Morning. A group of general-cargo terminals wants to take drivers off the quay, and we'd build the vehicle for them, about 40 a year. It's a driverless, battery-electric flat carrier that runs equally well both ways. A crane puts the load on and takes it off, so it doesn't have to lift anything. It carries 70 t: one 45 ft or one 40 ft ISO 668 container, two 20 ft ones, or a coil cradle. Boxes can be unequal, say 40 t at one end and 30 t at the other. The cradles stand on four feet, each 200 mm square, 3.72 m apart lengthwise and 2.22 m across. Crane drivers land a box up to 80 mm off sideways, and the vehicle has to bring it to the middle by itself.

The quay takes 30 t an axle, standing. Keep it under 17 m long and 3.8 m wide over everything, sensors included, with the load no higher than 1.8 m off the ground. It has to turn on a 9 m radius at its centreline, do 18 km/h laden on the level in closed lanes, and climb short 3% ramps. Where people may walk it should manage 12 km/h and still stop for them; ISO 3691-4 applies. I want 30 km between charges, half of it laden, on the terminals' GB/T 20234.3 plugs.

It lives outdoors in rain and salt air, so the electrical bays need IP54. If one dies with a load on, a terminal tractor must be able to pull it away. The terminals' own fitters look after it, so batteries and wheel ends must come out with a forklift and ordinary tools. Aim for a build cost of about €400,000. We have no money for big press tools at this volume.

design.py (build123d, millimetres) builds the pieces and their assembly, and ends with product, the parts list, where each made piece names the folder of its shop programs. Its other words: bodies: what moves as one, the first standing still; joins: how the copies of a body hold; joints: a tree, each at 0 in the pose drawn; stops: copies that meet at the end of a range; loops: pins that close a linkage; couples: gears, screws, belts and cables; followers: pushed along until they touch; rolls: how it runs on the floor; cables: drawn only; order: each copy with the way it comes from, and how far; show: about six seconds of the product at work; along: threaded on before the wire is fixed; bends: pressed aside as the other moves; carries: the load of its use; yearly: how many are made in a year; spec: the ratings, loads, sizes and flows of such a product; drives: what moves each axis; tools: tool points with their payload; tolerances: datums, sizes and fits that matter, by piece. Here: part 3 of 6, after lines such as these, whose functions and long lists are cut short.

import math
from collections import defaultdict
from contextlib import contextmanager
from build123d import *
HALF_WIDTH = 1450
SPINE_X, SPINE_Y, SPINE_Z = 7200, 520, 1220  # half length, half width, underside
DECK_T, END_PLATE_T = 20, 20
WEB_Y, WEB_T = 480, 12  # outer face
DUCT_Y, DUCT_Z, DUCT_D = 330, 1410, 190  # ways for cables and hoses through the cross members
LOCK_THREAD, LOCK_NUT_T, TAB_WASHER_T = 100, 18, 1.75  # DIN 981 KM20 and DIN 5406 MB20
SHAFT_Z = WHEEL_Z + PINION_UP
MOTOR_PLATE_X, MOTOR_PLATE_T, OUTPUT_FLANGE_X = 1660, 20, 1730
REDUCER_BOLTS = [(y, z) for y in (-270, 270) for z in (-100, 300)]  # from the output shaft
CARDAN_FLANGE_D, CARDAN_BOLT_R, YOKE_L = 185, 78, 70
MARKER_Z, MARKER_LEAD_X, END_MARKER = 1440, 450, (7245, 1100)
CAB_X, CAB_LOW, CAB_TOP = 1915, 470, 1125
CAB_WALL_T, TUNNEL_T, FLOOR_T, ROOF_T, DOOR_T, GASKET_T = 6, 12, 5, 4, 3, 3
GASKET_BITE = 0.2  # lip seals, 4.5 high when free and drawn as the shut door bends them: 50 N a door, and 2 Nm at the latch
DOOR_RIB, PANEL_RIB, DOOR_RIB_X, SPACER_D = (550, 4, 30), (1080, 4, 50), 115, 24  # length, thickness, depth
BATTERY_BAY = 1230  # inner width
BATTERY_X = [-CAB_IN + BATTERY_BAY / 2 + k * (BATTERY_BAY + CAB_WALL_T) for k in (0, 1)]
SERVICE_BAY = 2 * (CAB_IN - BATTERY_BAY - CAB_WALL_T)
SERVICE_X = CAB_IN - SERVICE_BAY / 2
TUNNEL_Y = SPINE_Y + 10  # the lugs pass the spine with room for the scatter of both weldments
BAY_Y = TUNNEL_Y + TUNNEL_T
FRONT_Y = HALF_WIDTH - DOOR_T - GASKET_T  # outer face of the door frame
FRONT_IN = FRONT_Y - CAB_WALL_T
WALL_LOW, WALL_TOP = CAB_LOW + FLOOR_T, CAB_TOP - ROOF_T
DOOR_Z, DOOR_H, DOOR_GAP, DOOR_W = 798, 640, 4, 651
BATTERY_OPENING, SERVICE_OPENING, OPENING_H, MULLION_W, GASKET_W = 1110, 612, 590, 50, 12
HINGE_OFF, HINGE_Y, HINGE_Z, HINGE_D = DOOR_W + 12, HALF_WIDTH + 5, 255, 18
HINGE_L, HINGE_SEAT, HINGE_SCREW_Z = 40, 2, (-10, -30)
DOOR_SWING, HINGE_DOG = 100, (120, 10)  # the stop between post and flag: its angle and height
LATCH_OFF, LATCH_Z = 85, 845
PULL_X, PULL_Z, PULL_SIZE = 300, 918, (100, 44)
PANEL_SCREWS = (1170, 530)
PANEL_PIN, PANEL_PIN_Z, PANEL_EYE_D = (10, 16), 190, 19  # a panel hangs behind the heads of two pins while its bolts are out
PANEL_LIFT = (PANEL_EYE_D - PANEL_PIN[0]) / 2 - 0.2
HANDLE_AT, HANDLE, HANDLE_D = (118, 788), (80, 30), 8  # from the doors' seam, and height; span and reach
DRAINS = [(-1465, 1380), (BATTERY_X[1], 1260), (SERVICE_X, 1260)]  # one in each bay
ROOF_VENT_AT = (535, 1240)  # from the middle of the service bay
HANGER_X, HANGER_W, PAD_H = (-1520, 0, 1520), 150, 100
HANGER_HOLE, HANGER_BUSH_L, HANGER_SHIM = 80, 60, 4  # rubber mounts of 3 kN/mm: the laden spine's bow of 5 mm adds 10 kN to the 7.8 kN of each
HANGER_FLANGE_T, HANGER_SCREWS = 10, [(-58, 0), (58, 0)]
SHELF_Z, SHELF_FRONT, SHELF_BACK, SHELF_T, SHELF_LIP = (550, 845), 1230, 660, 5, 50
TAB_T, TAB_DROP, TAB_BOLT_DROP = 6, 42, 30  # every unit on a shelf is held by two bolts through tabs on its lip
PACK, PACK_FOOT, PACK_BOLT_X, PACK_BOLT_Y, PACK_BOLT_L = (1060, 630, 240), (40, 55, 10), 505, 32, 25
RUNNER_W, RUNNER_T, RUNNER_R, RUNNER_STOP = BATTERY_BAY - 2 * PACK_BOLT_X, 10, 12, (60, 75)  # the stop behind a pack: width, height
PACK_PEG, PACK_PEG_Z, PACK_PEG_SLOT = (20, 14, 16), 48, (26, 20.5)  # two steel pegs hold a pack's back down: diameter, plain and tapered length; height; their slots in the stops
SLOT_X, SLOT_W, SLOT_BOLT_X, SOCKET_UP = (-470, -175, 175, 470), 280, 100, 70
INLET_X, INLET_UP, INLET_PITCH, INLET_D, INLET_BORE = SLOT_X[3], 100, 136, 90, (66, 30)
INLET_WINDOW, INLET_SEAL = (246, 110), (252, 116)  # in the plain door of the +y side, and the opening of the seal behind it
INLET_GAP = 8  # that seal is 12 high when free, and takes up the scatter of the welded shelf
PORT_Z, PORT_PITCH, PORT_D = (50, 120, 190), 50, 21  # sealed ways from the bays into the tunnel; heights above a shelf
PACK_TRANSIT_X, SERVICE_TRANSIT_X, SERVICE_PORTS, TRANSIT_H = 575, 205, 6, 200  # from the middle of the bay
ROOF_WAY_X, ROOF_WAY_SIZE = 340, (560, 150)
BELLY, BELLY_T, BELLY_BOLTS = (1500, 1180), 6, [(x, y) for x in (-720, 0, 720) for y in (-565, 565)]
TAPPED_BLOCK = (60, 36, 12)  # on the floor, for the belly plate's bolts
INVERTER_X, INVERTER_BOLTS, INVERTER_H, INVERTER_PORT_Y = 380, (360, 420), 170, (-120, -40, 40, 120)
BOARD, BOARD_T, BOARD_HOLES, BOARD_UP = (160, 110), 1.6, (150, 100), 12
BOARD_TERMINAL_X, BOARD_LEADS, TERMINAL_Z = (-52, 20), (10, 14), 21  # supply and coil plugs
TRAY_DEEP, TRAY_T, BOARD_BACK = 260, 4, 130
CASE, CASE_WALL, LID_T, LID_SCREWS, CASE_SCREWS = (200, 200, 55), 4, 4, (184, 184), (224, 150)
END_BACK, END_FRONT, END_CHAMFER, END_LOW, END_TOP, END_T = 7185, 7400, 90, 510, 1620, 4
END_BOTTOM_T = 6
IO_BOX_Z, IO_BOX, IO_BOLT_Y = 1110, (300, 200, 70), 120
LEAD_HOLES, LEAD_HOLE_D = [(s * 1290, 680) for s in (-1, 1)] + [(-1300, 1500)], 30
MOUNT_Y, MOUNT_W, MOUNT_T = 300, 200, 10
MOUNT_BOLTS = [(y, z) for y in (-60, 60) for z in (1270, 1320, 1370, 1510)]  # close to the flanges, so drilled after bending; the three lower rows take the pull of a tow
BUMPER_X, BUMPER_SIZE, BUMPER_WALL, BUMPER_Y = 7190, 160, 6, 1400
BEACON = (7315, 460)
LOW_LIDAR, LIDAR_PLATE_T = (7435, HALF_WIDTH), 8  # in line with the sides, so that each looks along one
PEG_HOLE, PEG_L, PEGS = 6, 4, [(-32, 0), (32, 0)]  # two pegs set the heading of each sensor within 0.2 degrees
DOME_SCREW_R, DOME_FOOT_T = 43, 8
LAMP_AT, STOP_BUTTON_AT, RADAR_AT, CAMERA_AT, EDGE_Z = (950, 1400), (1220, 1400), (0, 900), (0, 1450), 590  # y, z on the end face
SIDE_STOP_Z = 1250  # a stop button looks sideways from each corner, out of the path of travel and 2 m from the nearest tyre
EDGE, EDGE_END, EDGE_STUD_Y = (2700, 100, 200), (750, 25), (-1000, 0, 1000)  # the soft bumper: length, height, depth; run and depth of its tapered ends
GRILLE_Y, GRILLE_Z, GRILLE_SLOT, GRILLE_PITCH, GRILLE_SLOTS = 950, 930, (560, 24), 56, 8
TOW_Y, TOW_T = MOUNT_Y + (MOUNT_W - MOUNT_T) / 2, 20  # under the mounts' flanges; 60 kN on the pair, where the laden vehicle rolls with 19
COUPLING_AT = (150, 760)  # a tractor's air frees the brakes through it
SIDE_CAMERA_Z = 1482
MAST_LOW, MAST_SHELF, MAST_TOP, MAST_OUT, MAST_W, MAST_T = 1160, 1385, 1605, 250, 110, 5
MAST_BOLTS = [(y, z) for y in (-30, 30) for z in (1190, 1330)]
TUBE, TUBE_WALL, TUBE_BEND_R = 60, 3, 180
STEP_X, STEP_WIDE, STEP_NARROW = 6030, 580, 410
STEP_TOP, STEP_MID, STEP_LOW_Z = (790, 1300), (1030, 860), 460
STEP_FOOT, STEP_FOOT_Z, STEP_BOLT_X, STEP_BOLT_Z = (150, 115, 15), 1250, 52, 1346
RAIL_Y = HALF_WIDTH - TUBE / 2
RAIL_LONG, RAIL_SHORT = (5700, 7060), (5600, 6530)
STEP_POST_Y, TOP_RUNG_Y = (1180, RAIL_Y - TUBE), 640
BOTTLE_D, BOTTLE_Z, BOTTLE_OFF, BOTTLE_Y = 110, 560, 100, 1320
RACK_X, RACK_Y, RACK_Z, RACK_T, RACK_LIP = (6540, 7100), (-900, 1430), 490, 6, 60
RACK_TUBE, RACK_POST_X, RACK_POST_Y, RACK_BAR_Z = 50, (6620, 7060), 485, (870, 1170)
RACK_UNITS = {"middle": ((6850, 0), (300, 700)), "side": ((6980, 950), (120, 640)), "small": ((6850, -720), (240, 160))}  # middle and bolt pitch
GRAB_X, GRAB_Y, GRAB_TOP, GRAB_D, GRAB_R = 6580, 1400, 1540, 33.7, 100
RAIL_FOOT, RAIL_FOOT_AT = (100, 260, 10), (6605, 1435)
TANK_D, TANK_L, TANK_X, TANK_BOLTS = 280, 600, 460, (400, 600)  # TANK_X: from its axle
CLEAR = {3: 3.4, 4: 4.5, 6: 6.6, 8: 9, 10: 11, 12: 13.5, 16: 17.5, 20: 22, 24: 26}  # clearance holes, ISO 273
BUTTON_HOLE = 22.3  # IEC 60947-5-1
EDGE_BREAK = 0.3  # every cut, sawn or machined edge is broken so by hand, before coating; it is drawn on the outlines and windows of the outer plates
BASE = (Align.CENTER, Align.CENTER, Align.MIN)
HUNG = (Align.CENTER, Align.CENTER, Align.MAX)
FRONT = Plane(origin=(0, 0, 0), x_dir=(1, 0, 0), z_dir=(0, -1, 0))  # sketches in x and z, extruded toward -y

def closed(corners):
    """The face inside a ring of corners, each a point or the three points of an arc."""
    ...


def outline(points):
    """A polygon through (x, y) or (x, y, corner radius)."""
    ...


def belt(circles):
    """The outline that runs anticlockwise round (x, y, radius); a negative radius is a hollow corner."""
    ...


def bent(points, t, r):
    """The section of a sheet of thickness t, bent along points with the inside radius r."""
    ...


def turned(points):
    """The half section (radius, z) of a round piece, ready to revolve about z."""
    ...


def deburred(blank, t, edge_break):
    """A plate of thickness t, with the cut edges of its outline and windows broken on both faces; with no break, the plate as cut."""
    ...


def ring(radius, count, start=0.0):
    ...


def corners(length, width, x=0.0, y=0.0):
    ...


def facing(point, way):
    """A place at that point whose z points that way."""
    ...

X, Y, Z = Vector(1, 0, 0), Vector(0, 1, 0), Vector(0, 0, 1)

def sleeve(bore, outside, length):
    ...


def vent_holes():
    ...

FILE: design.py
def make_cabinet_mount():
    """Rubber between two steel sleeves; z = 0 is the end of the inner one, which is bolted to the spine."""
    r, seat, length = HANGER_HOLE / 2, BAY_Y - SPINE_Y - HANGER_SHIM, HANGER_BUSH_L
    with BuildPart() as mount:
        revolve(turned([(12.5, 0), (22, 0), (22, 3), (r - 1, 3), (r, 5), (r, length - 6), (22, length - 6), (22, length), (12.5, length)]), Axis.Z)
        with BuildSketch(Plane.XY.offset(seat)):
            SlotOverall(HANGER_W - 2, HANGER_HOLE + 20)
            Circle(r - 1, mode=Mode.SUBTRACT)
            with Locations(HANGER_SCREWS):
                Circle(CLEAR[10] / 2, mode=Mode.SUBTRACT)
        extrude(amount=HANGER_FLANGE_T)
    return mount.part


def make_mount_shim():
    return sleeve(25, 44, HANGER_SHIM)


def cable_transit(columns):
    """Each membrane grips its cable, or stays shut; they are drawn as plain holes"""
    with BuildPart() as transit:
        with BuildSketch():
            RectangleRounded(columns * PORT_PITCH + 20, TRANSIT_H + 20, 15)
        extrude(amount=5)
        with BuildSketch():
            RectangleRounded(columns * PORT_PITCH, TRANSIT_H, 10)
        extrude(amount=-TUNNEL_T - 4)
        with GridLocations(PORT_PITCH, PORT_Z[1] - PORT_Z[0], columns, len(PORT_Z)):
            Hole(PORT_D / 2)
    return transit.part


def make_pack_transit():
    return cable_transit(1)


def make_service_transit():
    return cable_transit(SERVICE_PORTS)


def make_divider():
    with BuildPart() as divider:
        with Locations((BAY_Y, WALL_LOW)):
            Box(FRONT_IN - BAY_Y, WALL_TOP - WALL_LOW, CAB_WALL_T, align=Align.MIN)
    return divider.part


def make_cabinet_floor(edge_break=EDGE_BREAK):
    with BuildPart() as floor:
        with Locations((0, TUNNEL_Y)):
            Box(2 * CAB_X, FRONT_Y - TUNNEL_Y, FLOOR_T, align=(Align.CENTER, Align.MIN, Align.MIN))
        with Locations([(x, y) for x, y in BELLY_BOLTS if y > 0]):
            Hole(CLEAR[10] / 2)
        with Locations(DRAINS):
            Hole(16 / 2)
    return deburred(floor.part, FLOOR_T, edge_break)


def make_tapped_block():
    with BuildPart() as block:
        Box(*TAPPED_BLOCK, align=BASE)
        Hole(10 / 2)
    return block.part


def roof(bay):
    with BuildPart() as sheet:
        with Locations((0, BAY_Y)):
            Box(bay + CAB_WALL_T - 1, FRONT_Y - BAY_Y, ROOF_T, align=(Align.CENTER, Align.MIN, Align.MIN))
    return sheet.part


def make_battery_roof(edge_break=EDGE_BREAK):
    return deburred(roof(BATTERY_BAY), ROOF_T, edge_break)


def make_service_roof(edge_break=EDGE_BREAK):
    with BuildPart() as sheet:
        add(roof(SERVICE_BAY))
        extrude(Pos(ROOF_VENT_AT) * vent_holes(), ROOF_T, mode=Mode.SUBTRACT)
    return deburred(sheet.part, ROOF_T, edge_break)


def make_tunnel_roof(edge_break=EDGE_BREAK):
    with BuildPart() as sheet:
        with BuildSketch():
            Rectangle(2 * CAB_X, 2 * TUNNEL_Y)
            with Locations([(s * ROOF_WAY_X, 0) for s in (-1, 1)]):
                SlotOverall(*ROOF_WAY_SIZE, mode=Mode.SUBTRACT)
        extrude(amount=ROOF_T)
    return deburred(sheet.part, ROOF_T, edge_break)


DOOR_OPENING_OFF = (MULLION_W + SERVICE_OPENING) / 2


def make_door_frame(edge_break=EDGE_BREAK):
    with BuildPart() as frame:
        with BuildSketch():
            with Locations((0, DOOR_Z)):
                Rectangle(2 * CAB_X, WALL_TOP - WALL_LOW)
            with Locations([(x, DOOR_Z) for x in BATTERY_X]):
                RectangleRounded(BATTERY_OPENING, OPENING_H, 6, mode=Mode.SUBTRACT)
            with Locations([(SERVICE_X + s * DOOR_OPENING_OFF, DOOR_Z) for s in (-1, 1)]):
                RectangleRounded(SERVICE_OPENING, OPENING_H, 6, mode=Mode.SUBTRACT)
            with Locations([spot for x in BATTERY_X for spot in corners(*PANEL_SCREWS, x, DOOR_Z)]):
                Circle(CLEAR[10] / 2, mode=Mode.SUBTRACT)
            with Locations([(x, z + drop) for x, z in corners(2 * HINGE_OFF, 2 * HINGE_Z, SERVICE_X, DOOR_Z) for drop in HINGE_SCREW_Z]):
                Circle(6 / 2, mode=Mode.SUBTRACT)
            with Locations([(x + s * PANEL_SCREWS[0] / 2, DOOR_Z + PANEL_PIN_Z) for x in BATTERY_X for s in (-1, 1)]):
                Circle((PANEL_PIN[0] + 0.2) / 2, mode=Mode.SUBTRACT)
        extrude(amount=CAB_WALL_T)
    return deburred(frame.part, CAB_WALL_T, edge_break)


SHELF_BOLTS = [x + s * SLOT_BOLT_X for x in SLOT_X for s in (-1, 1)]


def make_service_shelf():
    back, front = SHELF_BACK, SHELF_FRONT
    with BuildPart() as board:
        extrude(Plane.YZ * bent([(front, -SHELF_LIP), (front, 0), (back, 0), (back, -SHELF_LIP)], SHELF_T, 6), SERVICE_BAY / 2, both=True)
        with Locations([facing((x, front, -TAB_BOLT_DROP), Y) for x in SHELF_BOLTS]):
            Hole(CLEAR[10] / 2, 10)
    return board.part

def make_pack_runner():
    """A ledge on each side wall of a bay. A pack is forked in, set down, pushed home with its pegs in the stops, and bolted at the front."""
    back, front, (wide, high) = SHELF_FRONT - PACK[1] - 1, SHELF_FRONT + PACK_FOOT[1], RUNNER_STOP
    with BuildPart() as runner:
        extrude(Plane.YZ * bent([(front, 0), (back, 0), (back, high)], RUNNER_T, RUNNER_R), wide / 2, both=True)
        with Locations((0, front)):
            Box(RUNNER_W, PACK[1], RUNNER_T, align=(Align.CENTER, Align.MAX, Align.MAX))
        with Locations((0, SHELF_FRONT + PACK_BOLT_Y)):
            Hole(10 / 2)
        with BuildSketch(FRONT.offset(-back)):
            with Locations((0, PACK_PEG_Z)):
                SlotOverall(*PACK_PEG_SLOT)
        extrude(amount=RUNNER_T, mode=Mode.SUBTRACT)
    return runner.part


def make_motor_plate(edge_break=EDGE_BREAK):
    with BuildPart() as plate:
        with BuildSketch():
            with Locations((0, WALL_LOW + 25)):
                Rectangle(2 * TUNNEL_Y, WALL_TOP - WALL_LOW - 25, align=(Align.CENTER, Align.MIN))
            with Locations((0, SHAFT_Z)):
                Circle(CARDAN_FLANGE_D / 2 + 8, mode=Mode.SUBTRACT)
                with Locations(REDUCER_BOLTS):
                    Circle(20 / 2, mode=Mode.SUBTRACT)
            with Locations([(s * 420, DOOR_Z) for s in (-1, 1)]):
                SlotOverall(440, 130, rotation=90, mode=Mode.SUBTRACT)
        extrude(amount=MOTOR_PLATE_T)
    return deburred(plate.part, MOTOR_PLATE_T, edge_break)


def make_belly_plate(edge_break=EDGE_BREAK):
    with BuildPart() as plate:
        with BuildSketch():
            RectangleRounded(*BELLY, 20)
            with Locations(BELLY_BOLTS):
                Circle(CLEAR[10] / 2, mode=Mode.SUBTRACT)
            with Locations([spot for s in (-1, 1) for spot in corners(*INVERTER_BOLTS, s * INVERTER_X)]):
                Circle(CLEAR[10] / 2, mode=Mode.SUBTRACT)
        extrude(amount=BELLY_T)
    return deburred(plate.part, BELLY_T, edge_break)


def make_battery_panel(edge_break=EDGE_BREAK):
    with BuildPart() as panel:
        with BuildSketch():
            RectangleRounded(BATTERY_BAY + CAB_WALL_T - DOOR_GAP, DOOR_H, 5)
            with Locations(corners(*PANEL_SCREWS)):
                Circle(CLEAR[10] / 2, mode=Mode.SUBTRACT)
            with Locations([(s * PANEL_SCREWS[0] / 2, PANEL_PIN_Z - PANEL_LIFT) for s in (-1, 1)]):
                Circle(PANEL_EYE_D / 2, mode=Mode.SUBTRACT)
            with Locations([(s * PULL_X, PULL_Z - DOOR_Z) for s in (-1, 1)]):
                RectangleRounded(*PULL_SIZE, 2, mode=Mode.SUBTRACT)
        extrude(amount=DOOR_T)
    return deburred(panel.part, DOOR_T, edge_break)


def make_panel_pin():
    r, length = PANEL_PIN[0] / 2, PANEL_PIN[1]
    with BuildPart() as pin:
        revolve(turned([(0, 0), (r, 0), (r, length), (9, length), (9, length + 3), (8, length + 4), (0, length + 4)]), Axis.Z)
    return pin.part


def gasket(opening, high=OPENING_H, gap=GASKET_T):
    """A thin foot round the opening, and a lip that leans outward from it."""
    foot, lip = 1, 4

    def rim(out, z):
        return Pos(0, 0, z) * RectangleRounded(opening + 2 * out, high + 2 * out, 6 + out)

    base, hole = rim(GASKET_W, 0), rim(0, 0)
    under, over = ([rim(out, foot), rim(GASKET_W - lip + out, gap + GASKET_BITE)] for out in (lip, 0))
    with BuildPart() as seal:
        extrude(base, foot)
        loft(under, ruled=True)
        loft(over, ruled=True, mode=Mode.SUBTRACT)
        extrude(hole, foot, mode=Mode.SUBTRACT)
    return seal.part


def make_panel_gasket():
    return gasket(BATTERY_OPENING)


def make_door_gasket():
    return gasket(SERVICE_OPENING)


def make_inlet_gasket():
    return gasket(*INLET_SEAL, INLET_GAP)


def make_panel_spacer():
    return sleeve(CLEAR[10], SPACER_D, GASKET_T)


def rib(size):
    """A flat on edge that keeps a door straight on its gasket."""
    with BuildPart() as flat:
        Box(*size, align=BASE)
    return flat.part


def make_door_rib():
    return rib(DOOR_RIB)


def make_panel_rib():
    return rib(PANEL_RIB)


def door(latched):
    with BuildPart() as leaf:
        with BuildSketch():
            RectangleRounded(DOOR_W, DOOR_H, 5)
            if latched:
                with Locations(((DOOR_W + DOOR_GAP) / 2 - LATCH_OFF, LATCH_Z - DOOR_Z)):
                    Circle(22.4 / 2, mode=Mode.SUBTRACT)
        extrude(amount=DOOR_T)
    return leaf.part


def make_door(edge_break=EDGE_BREAK):
    return deburred(door(False), DOOR_T, edge_break)


def make_latch_door(edge_break=EDGE_BREAK):
    return deburred(door(True), DOOR_T, edge_break)


def make_charging_door(edge_break=EDGE_BREAK):
    """The plain door of the high-voltage bay. It stays shut for charging: the inlets stand in its window."""
    with BuildPart() as leaf:
        add(door(False))
        with BuildSketch():
            with Locations((INLET_X - (DOOR_W + DOOR_GAP) / 2, SHELF_Z[1] + INLET_UP - DOOR_Z)):
                RectangleRounded(*INLET_WINDOW, 20)
        extrude(amount=DOOR_T, mode=Mode.SUBTRACT)
    return deburred(leaf.part, DOOR_T, edge_break)


def make_door_handle():
    half, reach = HANDLE[0] / 2, HANDLE[1]
    with BuildPart() as handle:
        with BuildLine(Plane.XZ) as path:
            FilletPolyline((-half, 0), (-half, reach), (half, reach), (half, 0), radius=1.5 * HANDLE_D)
        with BuildSketch(Plane(origin=(-half, 0, 0))):
            Circle(HANDLE_D / 2)
        sweep(path=path.line)
    return handle.part


def make_door_strip():
    """Behind the plain door's edge; the latch door shuts over it."""
    with BuildPart() as strip:
        Box(MULLION_W - 2 * GASKET_W - 2, OPENING_H, GASKET_T, align=BASE)
    return strip.part


def sector(radius, start, end):
    """A slice of a circle between two angles."""
    return closed([[Vector(0, 0)], [Vector(*ring(radius, 1, angle)[0]) for angle in (start, (start + end) / 2, end)]])


DOG_START, DOG_END = (-90 + s * HINGE_DOG[0] / 2 for s in (-1, 1))


def make_hinge_post():
    with BuildPart() as post:
        extrude(belt([(0, 0, HINGE_D / 2), (-HINGE_D / 2, FRONT_Y - HINGE_Y, 0), (HINGE_D / 2, FRONT_Y - HINGE_Y, 0)]), -HINGE_L)
        Cylinder(4.5, 30, align=BASE)
        extrude(sector(HINGE_D / 2, DOG_START, DOG_END), HINGE_DOG[1])
        with Locations([facing((0, HINGE_SEAT, z), Y) for z in HINGE_SCREW_Z]):
            Hole(CLEAR[6] / 2)
            Cylinder(11 / 2, HINGE_D, align=BASE, mode=Mode.SUBTRACT)
    return post.part


def make_hinge_flag():
    with BuildPart() as flag:
        Cylinder(HINGE_D / 2, HINGE_L)
        with Locations((0, HALF_WIDTH - HINGE_Y)):
            Box(55, 5, HINGE_L, align=(Align.MIN, Align.MIN, Align.CENTER))
        Hole(4.55)
        for s in (-1, 1):  # either way up, for left and right doors
            extrude(Pos(0, 0, s * HINGE_L / 2) * sector(HINGE_D / 2 + 0.3, DOG_START - DOOR_SWING, DOG_END + 3), HINGE_DOG[1] + 0.5, both=True, mode=Mode.SUBTRACT)
    return flag.part


LATCH_DEEP = HALF_WIDTH - FRONT_IN + 0.1


def make_latch_housing():
    with BuildPart() as housing:
        with BuildSketch():
            with Locations((-20, 0)):
                RectangleRounded(130, 90, 10)
        extrude(amount=3)
        Cylinder(17, 8, align=BASE)
        Cylinder(11, LATCH_DEEP - 0.1, align=HUNG)
        Hole(7)
    return housing.part


def make_latch_nut():
    with BuildPart() as nut:
        with BuildSketch():
            RegularPolygon(13.5, 6, major_radius=False)
            Circle(11, mode=Mode.SUBTRACT)
        extrude(amount=-5)
    return nut.part


def make_latch_cam():
    with BuildPart() as cam:
        extrude(Plane.XY.offset(-LATCH_DEEP) * belt([(0, 0, 12), (LATCH_OFF - 18, 0, 9)]), -4)
        for s in (-1, 1):  # ramps that draw the door onto its gasket
            ramp = outline([(s * 2, -LATCH_DEEP), (s * 12, -LATCH_DEEP), (s * 12, -LATCH_DEEP - 3.6)])
            extrude(Plane.YZ.offset(LATCH_OFF / 2) * ramp, LATCH_OFF / 2, mode=Mode.SUBTRACT)
        with Locations((0, 0, -LATCH_DEEP)):
            Cylinder(6.95, LATCH_DEEP + 8, align=BASE)
            Box(8, 8, LATCH_DEEP + 16, align=BASE)
    return cam.part


def make_door_pull():
    length, high = PULL_SIZE[0] - 0.2, PULL_SIZE[1] - 0.2
    with BuildPart() as pull:
        with BuildSketch():
            RectangleRounded(length + 14, high + 14, 6)
        extrude(amount=2.5)
        with BuildSketch():
            RectangleRounded(length, high, 2.5)
        extrude(amount=-22)
        for s in (-1, 1):
            extrude(Plane.YZ * outline([(s * (high / 2 - 0.5), -DOOR_T - 0.05), (s * (high / 2 + 0.6), -DOOR_T - 0.05), (s * (high / 2 - 0.5), -DOOR_T - 5)]), 12, both=True)
        with Locations((0, 0, 2.5)):
            Box(length - 3, high - 3, 23, align=HUNG, mode=Mode.SUBTRACT)
    return pull.part


# ---------------------------------------------------------------- units on the shelves; the origin is on the shelf's front edge
def sealed_case(size, socket_d, sockets):
    """With its keyed sockets."""
    with BuildPart() as case:
        Box(*size, align=(Align.CENTER, Align.MAX, Align.MIN))
        fillet(case.edges().filter_by(Axis.Y), 5)
        with Locations(sockets):
            Cylinder(socket_d / 2, SOCKET_L, align=BASE)
    return case.part


def shelf_unit(size, bolts, socket_d, sockets):
    """A sealed case with two tabs in front."""
    with BuildPart() as case:
        add(sealed_case(size, socket_d, sockets))
        with Locations([(s * bolts, 0, -TAB_DROP) for s in (-1, 1)]):
            Box(50, TAB_T, TAB_DROP + 40, align=(Align.CENTER, Align.MIN, Align.MIN))
        with Locations([facing((s * bolts, 0, -TAB_BOLT_DROP), Y) for s in (-1, 1)]):
            Hole(CLEAR[10] / 2, 10)
    return case.part


def low_unit(size, socket_d, xs, zs=(SOCKET_UP,)):
    """A hand reaches over it to the sockets behind."""
    return size, SLOT_BOLT_X, socket_d, [facing((x, -size[1], z), -Y) for z in zs for x in xs]


SOCKET_L, POWER_SOCKET, SIGNAL_SOCKET = 25, 34, 22
JUNCTION_BOX, JUNCTION_BOLT_X = (570, 560, 230), (SLOT_X[1] - SLOT_X[0]) / 2 + SLOT_BOLT_X
SHELF_UNITS = {  # size, half the bolt pitch, size and places of the sockets
    "Battery pack": (PACK, PACK_BOLT_X, POWER_SOCKET, [facing((x, 0, z), Y) for x in (400, 300) for z in PORT_Z]),  # power, coolant and signal in, then out
    "Junction box": (JUNCTION_BOX, JUNCTION_BOLT_X, POWER_SOCKET, [facing((JUNCTION_BOX[0] / 2, y, z), X) for z in PORT_Z for y in range(-400, -49, 70)]),
    "Buffer battery": ((SLOT_W - 10, 510, 225), SLOT_BOLT_X, POWER_SOCKET, [facing((s * 80, 0, PORT_Z[2]), Y) for s in (-1, 1)]),  # minus, plus
    "Converter": low_unit((SLOT_W, 420, 130), POWER_SOCKET, (-90, -30, 30, 105)),  # battery minus, battery plus, 618 V, load
    "Charging inlets": low_unit((SLOT_W, 260, 180), POWER_SOCKET, (-90, -30, 30, 90)),  # DC plus, DC minus, earth, signals
    "Controller": low_unit((SLOT_W, 300, 100), SIGNAL_SOCKET, range(-115, 116, 46), (27, 73)),
    "Driving computer": low_unit((SLOT_W, 440, 180), SIGNAL_SOCKET, (-100, 0, 100)),
    "Router": low_unit((SLOT_W - 20, 240, 100), SIGNAL_SOCKET, (-90, -30, 30, 90)),
    "Inertial unit": low_unit((SLOT_W - 20, 160, 95), SIGNAL_SOCKET, (0,)),
}
DISCONNECT_X = 110


def make_battery_pack():
    size, bolts, socket_d, sockets = SHELF_UNITS["Battery pack"]
    peg_d, plain, taper = PACK_PEG
    peg = turned([(0, 0), (peg_d / 2, 0), (peg_d / 2, plain), (peg_d / 4, plain + taper), (0, plain + taper)])
    with BuildPart() as pack:
        add(sealed_case(size, socket_d, sockets))
        extrude(Plane.YZ * outline([(-PACK[1], 0), (RUNNER_R - PACK[1], 0), (-PACK[1], RUNNER_R)]), PACK[0] / 2, both=True, mode=Mode.SUBTRACT)  # lead-in
        with Locations([(s * bolts, 0) for s in (-1, 1)]):
            Box(*PACK_FOOT, align=(Align.CENTER, Align.MIN, Align.MIN))
            with Locations((0, PACK_BOLT_Y)):
                Hole(CLEAR[12] / 2)  # with play for the welded runners
        with Locations([facing((s * bolts, -PACK[1], PACK_PEG_Z), -Y) for s in (-1, 1)]):
            add(Solid.revolve(peg, 360, Axis.Z))
        with Locations([(x, -PACK[1] / 2, PACK[2]) for x in range(-400, 401, 200)]):
            Box(120, PACK[1] - 100, 5, align=HUNG, mode=Mode.SUBTRACT)
        with Locations([(s * 180, 0, 0) for s in (-1, 1)]):
            Box(110, PACK[1], 35, align=(Align.CENTER, Align.MAX, Align.MIN), mode=Mode.SUBTRACT)  # fork pockets
        with BuildSketch(Plane.XY.offset(PORT_Z[1])):  # handles
            with Locations([(s * 140, 10) for s in (-1, 1)]):
                RectangleRounded(150, 90, 20)
                RectangleRounded(120, 60, 8, mode=Mode.SUBTRACT)
        extrude(amount=8, both=True)
    return pack.part


def make_junction_box():
    return shelf_unit(*SHELF_UNITS["Junction box"])


def make_service_disconnect():
    with BuildPart() as plug:
        with BuildSketch():
            RectangleRounded(95, 150, 15)
        extrude(amount=60, taper=4)
        with Locations((0, 55, 0)):
            Box(110, 16, 75, align=BASE)
    return plug.part


def make_converter():
    return shelf_unit(*SHELF_UNITS["Converter"])


INLET_FACE, INLET_RIM = HALF_WIDTH - DOOR_T - INLET_GAP - SHELF_FRONT, INLET_GAP + DOOR_T + 2
INLET_MOUTHS = [facing((s * INLET_PITCH / 2, INLET_FACE + INLET_RIM, INLET_UP), Y) for s in (-1, 1)]
INLET_PINS = {12: [(-17, 0), (17, 0)], 6: [(0, 20)], 3: [(-14, 20), (14, 20), (-12, -18), (12, -18), (0, -11), (0, -21)]}  # GB/T 20234.3: DC+ and DC-; PE; A+, A-, S+, S-, CC1 and CC2


def make_charging_inlets():
    """Its snout reaches to the door, which shuts on a seal round the two inlets."""
    bore, deep = INLET_BORE
    with BuildPart() as inlets:
        add(shelf_unit(*SHELF_UNITS["Charging inlets"]))
        with Locations((0, 0, INLET_UP)):
            Box(SLOT_W, INLET_FACE, INLET_SEAL[1] + 2 * GASKET_W + 4, align=(Align.CENTER, Align.MIN, Align.CENTER))
        with Locations(INLET_MOUTHS):
            Cylinder(INLET_D / 2, INLET_RIM, align=HUNG)
            Cylinder(bore / 2, deep, align=HUNG, mode=Mode.SUBTRACT)
            for d, spots in INLET_PINS.items():
                with Locations([(x, y, -deep) for x, y in spots]):
                    Cylinder(d / 2, deep - 10, align=BASE)
    return inlets.part


def make_inlet_cap():
    with BuildPart() as cap:
        Cylinder(INLET_D / 2, 5, align=BASE)
        Cylinder(INLET_BORE[0] / 2, 8, align=HUNG)
        Box(6, 50, 20, align=BASE)
    return cap.part


def make_buffer_battery():
    return shelf_unit(*SHELF_UNITS["Buffer battery"])


def make_vehicle_controller():
    return shelf_unit(*SHELF_UNITS["Controller"])


def make_safety_controller():
    return shelf_unit(*SHELF_UNITS["Controller"])


def make_driving_computer():
    width, deep, high = SHELF_UNITS["Driving computer"][0]
    with BuildPart() as computer:
        add(shelf_unit(*SHELF_UNITS["Driving computer"]))
        with Locations([(x, -deep / 2, high) for x in range(-120, 121, 20)]):
            Box(14, deep, 35, align=HUNG, mode=Mode.SUBTRACT)
    return computer.part


def make_router():
    return shelf_unit(*SHELF_UNITS["Router"])


def make_inertial_unit():
    return shelf_unit(*SHELF_UNITS["Inertial unit"])


def make_board_tray():
    with BuildPart() as tray:
        extrude(Plane.YZ * bent([(-TRAY_DEEP, 0), (0, 0), (0, -TAB_DROP)], TRAY_T, 4), SLOT_W / 2, both=True)
        with Locations([facing((s * SLOT_BOLT_X, 0, -TAB_BOLT_DROP), Y) for s in (-1, 1)]):
            Hole(CLEAR[10] / 2)
        with Locations(corners(*CASE_SCREWS, 0, -BOARD_BACK)):
            Hole(4 / 2)
    return tray.part


def make_board_case():
    """Die-cast box with two cable glands behind; the board stands on four bosses."""
    length, width, high = CASE
    with BuildPart() as case:
        with BuildSketch():
            RectangleRounded(CASE_SCREWS[0] + 20, width, 8)
        extrude(amount=CASE_WALL)
        with BuildSketch():
            RectangleRounded(length, width, 8)
            Rectangle(length - 2 * CASE_WALL, LID_SCREWS[1] - 16, mode=Mode.SUBTRACT)
            Rectangle(LID_SCREWS[0] - 16, width - 2 * CASE_WALL, mode=Mode.SUBTRACT)
        extrude(amount=high)
        with Locations([(x, y, BOARD_UP) for x, y in corners(*BOARD_HOLES)]):
            Cylinder(3.2, BOARD_UP, align=HUNG)
            Cylinder(3 / 2, 7, align=HUNG, mode=Mode.SUBTRACT)
        with Locations([(x, y, high) for x, y in corners(*LID_SCREWS)]):
            Cylinder(4 / 2, 12, align=HUNG, mode=Mode.SUBTRACT)
        with Locations(corners(*CASE_SCREWS)):
            Hole(CLEAR[4] / 2)
        for x, d in zip(BOARD_TERMINAL_X, BOARD_LEADS):
            with Locations(facing((x, CASE_WALL - width / 2, TERMINAL_Z), -Y)):
                Cylinder(14, 30, align=BASE)
                Cylinder(d / 2 + 0.1, 30, align=BASE, mode=Mode.SUBTRACT)
    return case.part


def make_board_lid():
    with BuildPart() as lid:
        with BuildSketch():
            RectangleRounded(*CASE[:2], 8)
            with Locations(corners(*LID_SCREWS)):
                Circle(CLEAR[4] / 2, mode=Mode.SUBTRACT)
        extrude(amount=LID_T)
    return lid.part


def make_valve_board():
    with BuildPart() as board:
        Box(*BOARD, BOARD_T, align=BASE)
        with Locations(corners(*BOARD_HOLES)):
            Hole(3.2 / 2)
    return board.part


def make_inverter():
    with BuildPart() as inverter:
        Box(INVERTER_BOLTS[0] + 40, INVERTER_BOLTS[1] + 40, 14, align=BASE)
        with BuildSketch():
            RectangleRounded(INVERTER_BOLTS[0] + 40, INVERTER_BOLTS[1] - 50, 20)
        extrude(amount=INVERTER_H)
        with Locations([(x, y, INVERTER_H) for x in (-130, 0, 130) for y in INVERTER_PORT_Y]):
            Cylinder(POWER_SOCKET / 2, SOCKET_L, align=BASE)
        with Locations(corners(*INVERTER_BOLTS)):
            Hole(CLEAR[10] / 2)
    return inverter.part


# ---------------------------------------------------------------- ends
END_SIDE = [(END_BACK, HALF_WIDTH), (END_FRONT - END_CHAMFER, HALF_WIDTH), (END_FRONT, HALF_WIDTH - END_CHAMFER)]
END_LINE = [(x, -y) for x, y in END_SIDE] + END_SIDE[::-1]
END_R = 12
MAST = Location((END_FRONT - END_CHAMFER / 2, END_CHAMFER / 2 - HALF_WIDTH, 0), (0, 0, -45))


def both_sides(y, z):
    return [(y, z), (-y, z)]


def make_end_panel(edge_break=EDGE_BREAK):
    stems = both_sides(*LAMP_AT) + [RADAR_AT, CAMERA_AT]
    pegs = [(y + a, z) for y, z in stems for a, _ in PEGS]
    with BuildPart() as panel:
        extrude(Plane.XY.offset(END_LOW + END_BOTTOM_T) * bent(END_LINE, END_T, END_R), END_TOP - END_T - END_LOW - END_BOTTOM_T)
        with BuildSketch(Plane.YZ.offset(END_FRONT)):
            for spots, d in ((stems + [COUPLING_AT], CLEAR[16]), (pegs, PEG_HOLE), (both_sides(*STOP_BUTTON_AT), BUTTON_HOLE), ([(y, EDGE_Z) for y in EDGE_STUD_Y], CLEAR[12]),
                             (both_sides(IO_BOLT_Y, IO_BOX_Z), CLEAR[10]), (LEAD_HOLES, LEAD_HOLE_D)):
                with Locations(spots):
                    Circle(d / 2)
            with Locations((GRILLE_Y, GRILLE_Z)):
                with GridLocations(0, GRILLE_PITCH, 1, GRILLE_SLOTS):
                    SlotOverall(*GRILLE_SLOT)
        extrude(amount=-END_T, mode=Mode.SUBTRACT)
        with Locations([facing((END_MARKER[0], s * HALF_WIDTH, END_MARKER[1]), Y) for s in (-1, 1)]):
            Hole(CLEAR[12] / 2, 10)
        with Locations([facing((END_MARKER[0], s * HALF_WIDTH, SIDE_STOP_Z), Y) for s in (-1, 1)]):
            Hole(BUTTON_HOLE / 2, 10)
        with Locations(facing((END_MARKER[0], HALF_WIDTH, SIDE_CAMERA_Z), Y)):
            Hole(CLEAR[16] / 2, 10)
            with Locations(PEGS):
                Hole(PEG_HOLE / 2, 10)
        with Locations([MAST * facing((0, y, z), X) for y, z in MAST_BOLTS]):
            Hole(CLEAR[8] / 2, 10)
    return deburred(panel.part, END_T, edge_break)


def end_plan():
    return [END_LINE[0], *((x, y, END_R + END_T) for x, y in END_LINE[1:-1]), END_LINE[-1]]


def make_end_top(edge_break=EDGE_BREAK):
    notch = SPINE_X + END_PLATE_T + 1
    with BuildPart() as top:
        extrude(outline(end_plan() + [(END_BACK, SPINE_Y + 5), (notch, SPINE_Y + 5), (notch, -SPINE_Y - 5), (END_BACK, -SPINE_Y - 5)]), END_T)
        with Locations([(BEACON[0], s * BEACON[1]) for s in (-1, 1)]):
            Hole(CLEAR[16] / 2)
    return deburred(top.part, END_T, edge_break)


def make_end_bottom(edge_break=EDGE_BREAK):
    with BuildPart() as bottom:
        extrude(outline(end_plan()), END_BOTTOM_T)
        with Locations([(END_FRONT - 50, y) for y in (-1000, 0, 1000)]):
            Hole(10)  # drains
    return deburred(bottom.part, END_BOTTOM_T, edge_break)


def make_end_mount():
    back, front, half = SPINE_X + END_PLATE_T, END_FRONT - END_T, MOUNT_W / 2
    with BuildPart() as mount:
        extrude(Plane.XY.offset(END_LOW + END_BOTTOM_T) * bent([(front, half), (back, half), (back, -half), (front, -half)], MOUNT_T, 16), END_TOP - END_T - END_LOW - END_BOTTOM_T)
        with Locations([facing((back, y, z), X) for y, z in MOUNT_BOLTS]):
            Hole(CLEAR[16] / 2)
    return mount.part


def tube(size, wall, length):
    """Square hollow section along z, about its middle."""
    with BuildPart() as part:
        with BuildSketch():
            RectangleRounded(size, size, 2 * wall)
            RectangleRounded(size - 2 * wall, size - 2 * wall, wall, mode=Mode.SUBTRACT)
        extrude(amount=length / 2, both=True)
    return part.part


def make_bumper_beam():
    return tube(BUMPER_SIZE, BUMPER_WALL, 2 * BUMPER_Y)


def make_beam_cap(edge_break=EDGE_BREAK):
    with BuildPart() as cap:
        with BuildSketch():
            RectangleRounded(BUMPER_SIZE - 4, BUMPER_SIZE - 4, 10)
            with Locations((0, 20 - BUMPER_SIZE / 2)):
                Circle(4, mode=Mode.SUBTRACT)  # vent
        extrude(amount=END_T)
    return deburred(cap.part, END_T, edge_break)


def make_tow_eye(edge_break=EDGE_BREAK):
    reach, top = END_FRONT - END_T - BUMPER_X - BUMPER_SIZE / 2, BUMPER_SIZE / 2
    with BuildPart() as eye:
        extrude(belt([(110, 0, 58), (reach, top, 0), (0, top, 0), (0, -66, 0)]), TOW_T / 2, both=True)
        with Locations((110, 0)):
            Hole(28)
    return deburred(eye.part, TOW_T, edge_break)


def make_lidar_plate(edge_break=EDGE_BREAK):
    with BuildPart() as plate:
        extrude(belt([(0, 0, 62), (-170, 62, 0), (-170, -62, 0)]), LIDAR_PLATE_T)
        Hole(CLEAR[16] / 2)
        with Locations(PEGS):
            Hole(PEG_HOLE / 2)
    return deburred(plate.part, LIDAR_PLATE_T, edge_break)


def make_lidar_arm(edge_break=EDGE_BREAK):
    with BuildPart() as arm:
        extrude(FRONT * bent([(MAST_OUT + 70, MAST_SHELF), (0, MAST_SHELF), (0, MAST_LOW)], MAST_T, 6), MAST_W / 2, both=True)
        with Locations([facing((0, y, z), X) for y, z in MAST_BOLTS]):
            Hole(CLEAR[8] / 2)
        with Locations((MAST_OUT, 0, MAST_SHELF)):
            Hole(CLEAR[16] / 2)
            with Locations(PEGS):
                Hole(PEG_HOLE / 2)
            with Locations(ring(DOME_SCREW_R, 3)):
                Hole(4 / 2)
    return deburred(arm.part, MAST_T, edge_break)


def make_lidar_gusset(edge_break=EDGE_BREAK):
    top = MAST_SHELF - MAST_T
    with BuildPart() as gusset:
        extrude(outline([(MAST_T, MAST_LOW + 5), (25, MAST_LOW + 5), (MAST_OUT - 70, top - 25), (MAST_OUT - 70, top), (MAST_T + 12, top), (MAST_T, top - 12)]), MAST_T / 2, both=True)
    return deburred(gusset.part, MAST_T, edge_break)


def make_lidar_hood(edge_break=EDGE_BREAK):
    with BuildPart() as hood:
        extrude(FRONT * bent([(MAST_OUT + 80, MAST_TOP), (MAST_OUT - 85, MAST_TOP), (MAST_OUT - 85, MAST_SHELF)], MAST_T, 6), MAST_W / 2, both=True)
    return deburred(hood.part, MAST_T, edge_break)


# Sensors and lamps stand on z = 0; their leads come through a threaded stem.
STEM_L = 28


def stemmed(profile, d=16, pegged=False):
    with BuildPart() as part:
        revolve(turned([(0, -STEM_L), (d / 2, -STEM_L), (d / 2, 0), *profile]), Axis.Z)
        if pegged:
            with Locations(PEGS):
                Cylinder((PEG_HOLE - 0.1) / 2, PEG_L, align=HUNG)
    return part.part


def stemmed_box(length, width, high, radius, d=16, lens=0, pegged=True):
    with BuildPart() as part:
        with BuildSketch():
            RectangleRounded(length, width, radius)
        extrude(amount=high)
        fillet(part.edges().group_by(Axis.Z)[-1], 4)
        Cylinder(d / 2, STEM_L, align=HUNG)
        if pegged:
            with Locations(PEGS):
                Cylinder((PEG_HOLE - 0.1) / 2, PEG_L, align=HUNG)
        if lens:
            Cylinder(lens / 2, high + 6, align=BASE)
    return part.part


def make_corner_lidar():
    return stemmed([(56, 0), (56, 45), (48, 50), (48, 105), (56, 110), (56, 150, 8), (42, 175, 8), (0, 175)], pegged=True)


def make_mast_lidar():
    return stemmed([(60, 0), (60, 55), (52, 55), (52, 145), (60, 145), (60, 170, 8), (0, 170)], pegged=True)


def make_lidar_window():
    return sleeve(104, 118, 90)


def make_dome_camera():
    """Its hollow foot covers the nut of the lidar above it."""
    with BuildPart() as dome:
        revolve(turned([(20, 0), (52, 0), (52, 70, 4), (34, 70), (34, 110, 30), (0, 110), (0, 28), (20, 28)]), Axis.Z)
        with Locations([(x, y, 70) for x, y in ring(DOME_SCREW_R, 3)]):
            CounterBoreHole(CLEAR[4] / 2, 8 / 2, 70 - DOME_FOOT_T)
    return dome.part


def make_side_camera():
    return stemmed_box(112, 236, 25, 16, lens=30)


def make_end_camera():
    return stemmed_box(90, 70, 45, 10, lens=36)


def make_radar():
    return stemmed_box(140, 92, 32, 10)


def make_end_lamp():
    return stemmed_box(280, 110, 35, 25)


def make_side_marker():
    return stemmed_box(40, 110, 16, 18, d=12, pegged=False)


def make_step_lamp():
    return stemmed([(32, 0), (32, 14), (26, 32, 14), (0, 32)], 12)


def make_drain():
    """Screwed into the floor from below; its mouth lies flush inside."""
    with BuildPart() as drain:
        revolve(turned([(0, 30), (5, 30), (5, -FLOOR_T), (8, -FLOOR_T), (8, 0), (22, 0), (22, 12), (18, 14), (18, 48, 6), (0, 48)]), Axis.Z)
        with Locations(facing((0, 0, 28), X)):
            Hole(3 / 2)
    return drain.part


def make_air_coupling():
    return stemmed([(15, 0), (15, 22), (32, 26), (32, 48, 4), (10, 48), (10, 40), (0, 40)])


def make_beacon():
    return stemmed([(62, 0), (62, 55), (54, 58), (50, 140, 35), (0, 140)])


def make_antenna():
    return stemmed([(30, 0), (30, 25), (72, 35), (72, 48), (40, 72, 40), (0, 72)])


def make_sounder():
    return stemmed([(38, 0), (50, 30), (50, 55), (42, 55), (18, 35), (18, 50, 6), (0, 50)], 12)


def make_load_switch():
    with BuildPart() as switch:
        Cylinder(12, 70, align=HUNG)
    return switch.part


def make_stop_button():
    with BuildPart() as button:
        revolve(turned([(0, -45), (11, -45), (11, 0), (15, 0), (15, 11), (10, 11), (10, 20), (20, 20), (20, 39, 10), (0, 39)]), Axis.Z)
    return button.part


def make_contact_edge():
    """It gives 140 before anything hard on the end's face is met; a stop from a creep of 0.3 m/s takes 115."""
    (length, high, deep), (run, tip) = EDGE, EDGE_END
    side = [(length / 2, 0), (length / 2, tip, 20), (length / 2 - run, deep, 200)]
    with BuildPart() as edge:
        extrude(FRONT * outline(side + [(-x, *rest) for x, *rest in side[::-1]]), high / 2, both=True)
        with Locations([(y, 0) for y in EDGE_STUD_Y]):
            Cylinder(6, STEM_L, align=HUNG)
    return edge.part


IO_SOCKETS = [(x, y) for x in range(-126, 127, 36) for y in range(-66, 67, 44)]
IO_INLET, IO_INLET_Y = (94, 44, 40), 80  # for the trunk, on top


def make_junction_block():
    with BuildPart() as block:
        with BuildSketch():
            RectangleRounded(*IO_BOX[:2], 15)
        extrude(amount=IO_BOX[2])
        with Locations([(x, y, IO_BOX[2]) for x, y in IO_SOCKETS]):
            Cylinder(8, 12, align=BASE)  # M12 sockets
        with Locations(facing((IO_INLET_Y, -IO_BOX[1] / 2, IO_BOX[2] / 2), -Y)):
            Box(*IO_INLET, align=BASE)
        with Locations([(s * IO_BOLT_Y, 0) for s in (-1, 1)]):
            Cylinder(5, 22, align=BASE, mode=Mode.SUBTRACT)
    return block.part


# ---------------------------------------------------------------- steps and racks
STRINGER = [(WEB_Y + STEP_FOOT[2], STEP_TOP[1]), STEP_TOP, STEP_MID, (RAIL_Y - TUBE / 2, STEP_MID[1])]
GRAB = [(GRAB_Y, RACK_Z), (GRAB_Y, GRAB_TOP), (WEB_Y + RAIL_FOOT[2], GRAB_TOP)]
GRAB_WALL = 3.2
TUBE_LENGTHS = {
    "Step post": STEP_MID[1] - STEP_LOW_Z - TUBE, "Step arm": RAIL_Y - STEP_POST_Y[0] + 20, "Wide rung": STEP_WIDE - TUBE, "Narrow rung": STEP_NARROW - TUBE,
    "Long rail": RAIL_LONG[1] - RAIL_LONG[0], "Short rail": RAIL_SHORT[1] - RAIL_SHORT[0], "Rack post": SPINE_Z - RACK_Z, "Rack bar": RACK_POST_X[1] - RACK_POST_X[0] - RACK_TUBE,
}
BRACE_RISE = SPINE_Z - RACK_Z - 120
BRACE_ANGLE = math.degrees(math.atan2(BRACE_RISE, TUBE_LENGTHS["Rack bar"]))
BRACE_L = math.hypot(BRACE_RISE, TUBE_LENGTHS["Rack bar"])


def make_stringer():
    with BuildPart() as stringer:
        with BuildLine(Plane.YZ) as path:
            FilletPolyline(*STRINGER, radius=TUBE_BEND_R)
        with BuildSketch(Plane(origin=(0, *STRINGER[0]), x_dir=X, z_dir=Y)):
            RectangleRounded(TUBE, TUBE, 2 * TUBE_WALL)
            RectangleRounded(TUBE - 2 * TUBE_WALL, TUBE - 2 * TUBE_WALL, TUBE_WALL, mode=Mode.SUBTRACT)
        sweep(path=path.line)
    return stringer.part


def make_step_foot(edge_break=EDGE_BREAK):
    with BuildPart() as foot:
        with BuildSketch():
            with Locations((0, STEP_FOOT_Z + STEP_FOOT[1] / 2)):
                RectangleRounded(*STEP_FOOT[:2], 10)
            with Locations([(s * STEP_BOLT_X, STEP_BOLT_Z) for s in (-1, 1)]):
                Circle(CLEAR[12] / 2, mode=Mode.SUBTRACT)
        extrude(amount=STEP_FOOT[2])
    return deburred(foot.part, STEP_FOOT[2], edge_break)


def make_step_post():
    return tube(TUBE, TUBE_WALL, TUBE_LENGTHS["Step post"])


def make_step_arm():
    return tube(TUBE, TUBE_WALL, TUBE_LENGTHS["Step arm"])


def make_wide_rung():
    return tube(TUBE, TUBE_WALL, TUBE_LENGTHS["Wide rung"])


def make_narrow_rung():
    return tube(TUBE, TUBE_WALL, TUBE_LENGTHS["Narrow rung"])


def make_long_rail():
    return tube(TUBE, TUBE_WALL, TUBE_LENGTHS["Long rail"])


def make_short_rail():
    return tube(TUBE, TUBE_WALL, TUBE_LENGTHS["Short rail"])


def grommet(d):
    r = d / 2
    with BuildPart() as rubber:
        revolve(turned([(r - 2, 2), (r + 3, 2), (r + 3, 0), (r, 0), (r, -12), (r - 1, -14), (r - 2, -14)]), Axis.Z)
    return rubber.part


def make_grommet():
    return grommet(LEAD_HOLE_D)


def make_duct_grommet():
    return grommet(DUCT_D)


def make_tube_plug():
    with BuildPart() as plug:
        with BuildSketch():
            RectangleRounded(TUBE, TUBE, 2 * TUBE_WALL)
        extrude(amount=5)
        with BuildSketch():
            RectangleRounded(TUBE - 2 * TUBE_WALL, TUBE - 2 * TUBE_WALL, TUBE_WALL)
            Rectangle(TUBE - 12, TUBE - 12, mode=Mode.SUBTRACT)
        extrude(amount=-15)
    return plug.part


def make_bottle_clip():
    r = BOTTLE_D / 2
    with BuildPart() as clip:
        with Locations((0, 0, -3), (0, 0, 170)):
            Cylinder(r + 2, 35, align=BASE)
        with Locations((TUBE / 2 - BOTTLE_OFF, 0, -3)):
            Box(4, 100, 208, align=(Align.MIN, Align.CENTER, Align.MIN))
            with Locations((0, 0, 0), (0, 0, 173)):
                Box(20, 30, 35, align=(Align.MIN, Align.CENTER, Align.MIN))
        Cylinder(r, 300, align=BASE, mode=Mode.SUBTRACT)
    return clip.part


def make_extinguisher():
    with BuildPart() as bottle:
        revolve(turned([(0, 0), (BOTTLE_D / 2, 0, 8), (BOTTLE_D / 2, 300, 40), (15, 320), (15, 365), (0, 365)]), Axis.Z)
        with Locations((0, 0, 365)):
            Box(18, 90, 14, align=BASE)
    return bottle.part

def make_rack_floor(edge_break=EDGE_BREAK):
    a, b = RACK_X
    with BuildPart() as floor:
        extrude(FRONT.offset(-RACK_Y[1]) * bent([(b, RACK_Z - RACK_LIP), (b, RACK_Z), (a, RACK_Z), (a, RACK_Z - RACK_LIP)], RACK_T, 8), RACK_Y[1] - RACK_Y[0])
        with Locations([(x, y, RACK_Z) for middle, pitch in RACK_UNITS.values() for x, y in corners(*pitch, *middle)]):
            Hole(CLEAR[12] / 2)
        with Locations([(x, s * RACK_POST_Y, RACK_Z) for x in RACK_POST_X for s in (-1, 1)]):
            Hole(5)  # vents and drains the posts
    return deburred(floor.part, RACK_T, edge_break)


def make_rack_post():
    return tube(RACK_TUBE, TUBE_WALL, TUBE_LENGTHS["Rack post"])


def make_rack_bar():
    return tube(RACK_TUBE, TUBE_WALL, TUBE_LENGTHS["Rack bar"])


def make_rack_brace():
    lean = Vector(-math.sin(math.radians(BRACE_ANGLE)), 0, math.cos(math.radians(BRACE_ANGLE)))
    with BuildPart() as brace:
        add(tube(RACK_TUBE, TUBE_WALL, BRACE_L + 200))
        split(bisect_by=Plane(origin=(0, 0, BRACE_L / 2), z_dir=lean), keep=Keep.BOTTOM)
        split(bisect_by=Plane(origin=(0, 0, -BRACE_L / 2), z_dir=lean), keep=Keep.TOP)
    return brace.part


def make_grab_rail():
    with BuildPart() as rail:
        with BuildLine(Plane.YZ) as path:
            FilletPolyline(*GRAB, radius=GRAB_R)
        with BuildSketch(Plane(origin=(0, *GRAB[0]))):
            Circle(GRAB_D / 2)
            Circle(GRAB_D / 2 - GRAB_WALL, mode=Mode.SUBTRACT)
        sweep(path=path.line)
    return rail.part


def make_rail_foot():
    with BuildPart() as foot:
        with BuildSketch():
            RectangleRounded(*RAIL_FOOT[:2], 10)
        extrude(amount=RAIL_FOOT[2])
    return foot.part


# Units in the racks stand on z = 0 and are bolted from below
def rack_base(kind, margin=40):
    pitch = RACK_UNITS[kind][1]
    with BuildPart() as base:
        Box(pitch[0] + margin, pitch[1] + margin, 25, align=BASE)
        with Locations(corners(*pitch)):
            Cylinder(6, 22, align=BASE, mode=Mode.SUBTRACT)
    return base.part


def make_hydraulic_unit():
    with BuildPart() as pump:
        add(rack_base("middle"))
        with BuildSketch(Plane.XY.offset(25)):
            with Locations((0, 190)):
                RectangleRounded(340, 360, 25)
        extrude(amount=520)  # tank
        with Locations((0, 190, 545)):
            Cylinder(45, 60, align=BASE)  # filter and breather
        with Locations((0, -200, 25)):
            Box(220, 220, 30, align=BASE)
            Cylinder(70, 200, align=BASE)  # pump
        with Locations((0, -200, 215)):
            Cylinder(125, 340, align=BASE)  # motor
        with Locations(facing((0, -80, 110), Y)):
            Cylinder(24, 220)
    return pump.part


def make_compressor():
    with BuildPart() as compressor:
        add(rack_base("middle"))
        with Locations((0, -150, 25), (0, 150, 25)):
            Box(260, 60, 120, align=BASE)
        with Locations(facing((0, -60, 230), Y)):
            Cylinder(150, 520)
        with Locations((0, 270, 25)):
            Box(300, 190, 400, align=BASE)
        with Locations([(s * 80, 270, 425) for s in (-1, 1)]):
            Cylinder(60, 130, align=BASE)
    return compressor.part


def cooler():
    with BuildPart() as part:
        add(rack_base("side"))
        with Locations((30, 0, 25)):
            Box(100, 680, 660, align=BASE)
        with Locations(facing((-20, 0, 370), -X)):
            Cylinder(260, 70, align=BASE)
            Cylinder(245, 70, align=BASE, mode=Mode.SUBTRACT)
            Cylinder(70, 90, align=BASE)
            with PolarLocations(150, 7):
                Box(180, 70, 25, align=BASE)
        with Locations([(80, 0, z) for z in range(80, 660, 45)]):
            Box(12, 620, 25, mode=Mode.SUBTRACT)
    return part.part


def make_radiator():
    return cooler()


def make_chiller():
    return cooler()


def make_valve_block():
    with BuildPart() as block:
        add(rack_base("small"))
        with Locations((-65, 0, 25)):
            Box(150, 200, 230, align=BASE)
        with Locations([(-65, y, 255) for y in (-75, -25, 25, 75)]):
            Box(150, 42, 60, align=BASE)  # proportional valves
        revolve(Pos(80, 0, 25) * turned([(0, 0), (25, 0), (25, 30), (60, 50, 30), (60, 430, 55), (0, 430)]), Axis((80, 0, 0), Z))  # accumulator
    return block.part


def make_air_dryer():
    with BuildPart() as dryer:
        add(rack_base("small"))
        with Locations((0, 0, 25)):
            Box(280, 170, 150, align=BASE)
        revolve(Pos(50, 0, 175) * turned([(0, 0), (72, 0), (72, 190, 25), (0, 190)]), Axis((50, 0, 0), Z))
    return dryer.part


TANK_UP = TANK_D / 2 + 25


def make_air_tank():
    """Along x, on two straps whose upper faces lie on z = 0."""
    r, half, axis = TANK_D / 2, TANK_L / 2, facing((0, 0, TANK_UP), X)
    with BuildPart() as tank:
        with Locations([(s * TANK_BOLTS[0] / 2, 0) for s in (-1, 1)]):
            Box(50, TANK_BOLTS[1] + 50, 8, align=HUNG)
            Box(50, 180, 70, align=BASE)
        revolve(axis * turned([(0, -half), (r, -half, 80), (r, half, 80), (0, half)]), Axis((0, 0, TANK_UP), X))
        with Locations(corners(*TANK_BOLTS)):
            Hole(CLEAR[12] / 2)
    return tank.part


# ---------------------------------------------------------------- where each copy goes, in the order of assembly
places, bodies, joins, order = defaultdict(list), defaultdict(list, frame=[]), [], []
joints, loops, couples, drives, cables, wheels, followers, stops, bends, trunnion_seats = ([] for _ in range(10))
benches = [order]
HERE = Location()
ENDS = [Rot(0, 0, 0), Rot(0, 0, 180)]
UPRIGHT, ACROSS = Location(FRONT), Location(Plane.YZ)  # a flat piece stood up along x, or across it


def point(on, *spot):
    return [round(v, 3) for v in (on * Pos(*spot)).position]


def direction(on, way):
    return [round(v, 6) + 0.0 for v in (on * Pos(way)).position - on.position]


def put(piece, spots, way=None, travel=150, on=HERE, body="frame", together=False, then=(), **joined):
    """Fits copies of a piece, coming from that way (else from their own +z), and gives their names. together: in the step before; then: further moves on the way out."""
    names, steps = [], defaultdict(list)
    for spot in spots if isinstance(spots, list) else [spots]:
        places[piece].append(on * spot)
        names.append(f"{piece}-{len(places[piece])}")
        steps[tuple(direction(on, way) if way else direction(on * spot, Z))].append(names[-1])
    bodies[body] += names
    if together:
        benches[-1][-1]["put"] += names
    else:
        for side, names_of_step in steps.items():
            moves = {"path": [[v * travel for v in side], *(direction(on, move) for move in then)]} if then else {"from": list(side), "travel": travel}
            benches[-1].append({"put": names_of_step, **moves})
    for kind, others in joined.items():
        joins.extend([name, other, kind] for name in names for other in ([others] if isinstance(others, str) else others))
    return names if isinstance(spots, list) else names[0]


@contextmanager
def group(name, way, travel, on=HERE, path=None):
    """What is put inside is built aside, and then fitted as one."""
    benches.append([])
    yield
    steps = benches.pop()
    moves = {"path": [direction(on, move) for move in path]} if path else {"from": direction(on, way), "travel": travel}
    benches[-1] += [{"group": name, "steps": steps}, {"put": ["@" + name], **moves}]


def screw(piece, spots, way, on=HERE, body="frame", then=()):
    """Screws or nuts that bear at those points, with their heads toward that way."""
    return put(piece, [facing(spot, way) for spot in spots], travel=10 + (int(piece.split("x")[-1]) if "x" in piece else 50), on=on, body=body, then=then)


def hinge(name, parent, child, on, at, axis, **more):
    joints.append({"name": name, "type": "hinge", "on": parent, "moves": child, "at": point(on, *at), "axis": direction(on, axis), **more})


def geared(follows, drive, ratio, *between):
    couples.append({"follows": follows, "drive": drive, "ratio": ratio, "between": list(between), "unit": True})


def lock_nut(spot, on, body):
    put("Tab washer", spot, None, 60, on, body)
    put("Lock nut", spot * Pos(0, 0, TAB_WASHER_T), None, 60, on, body)


def weld_nuts(d, spots, way, on, sheet):
    put(f"Weld nut M{d}", [facing(spot, way) for spot in spots], travel=25, on=on, weld=sheet)
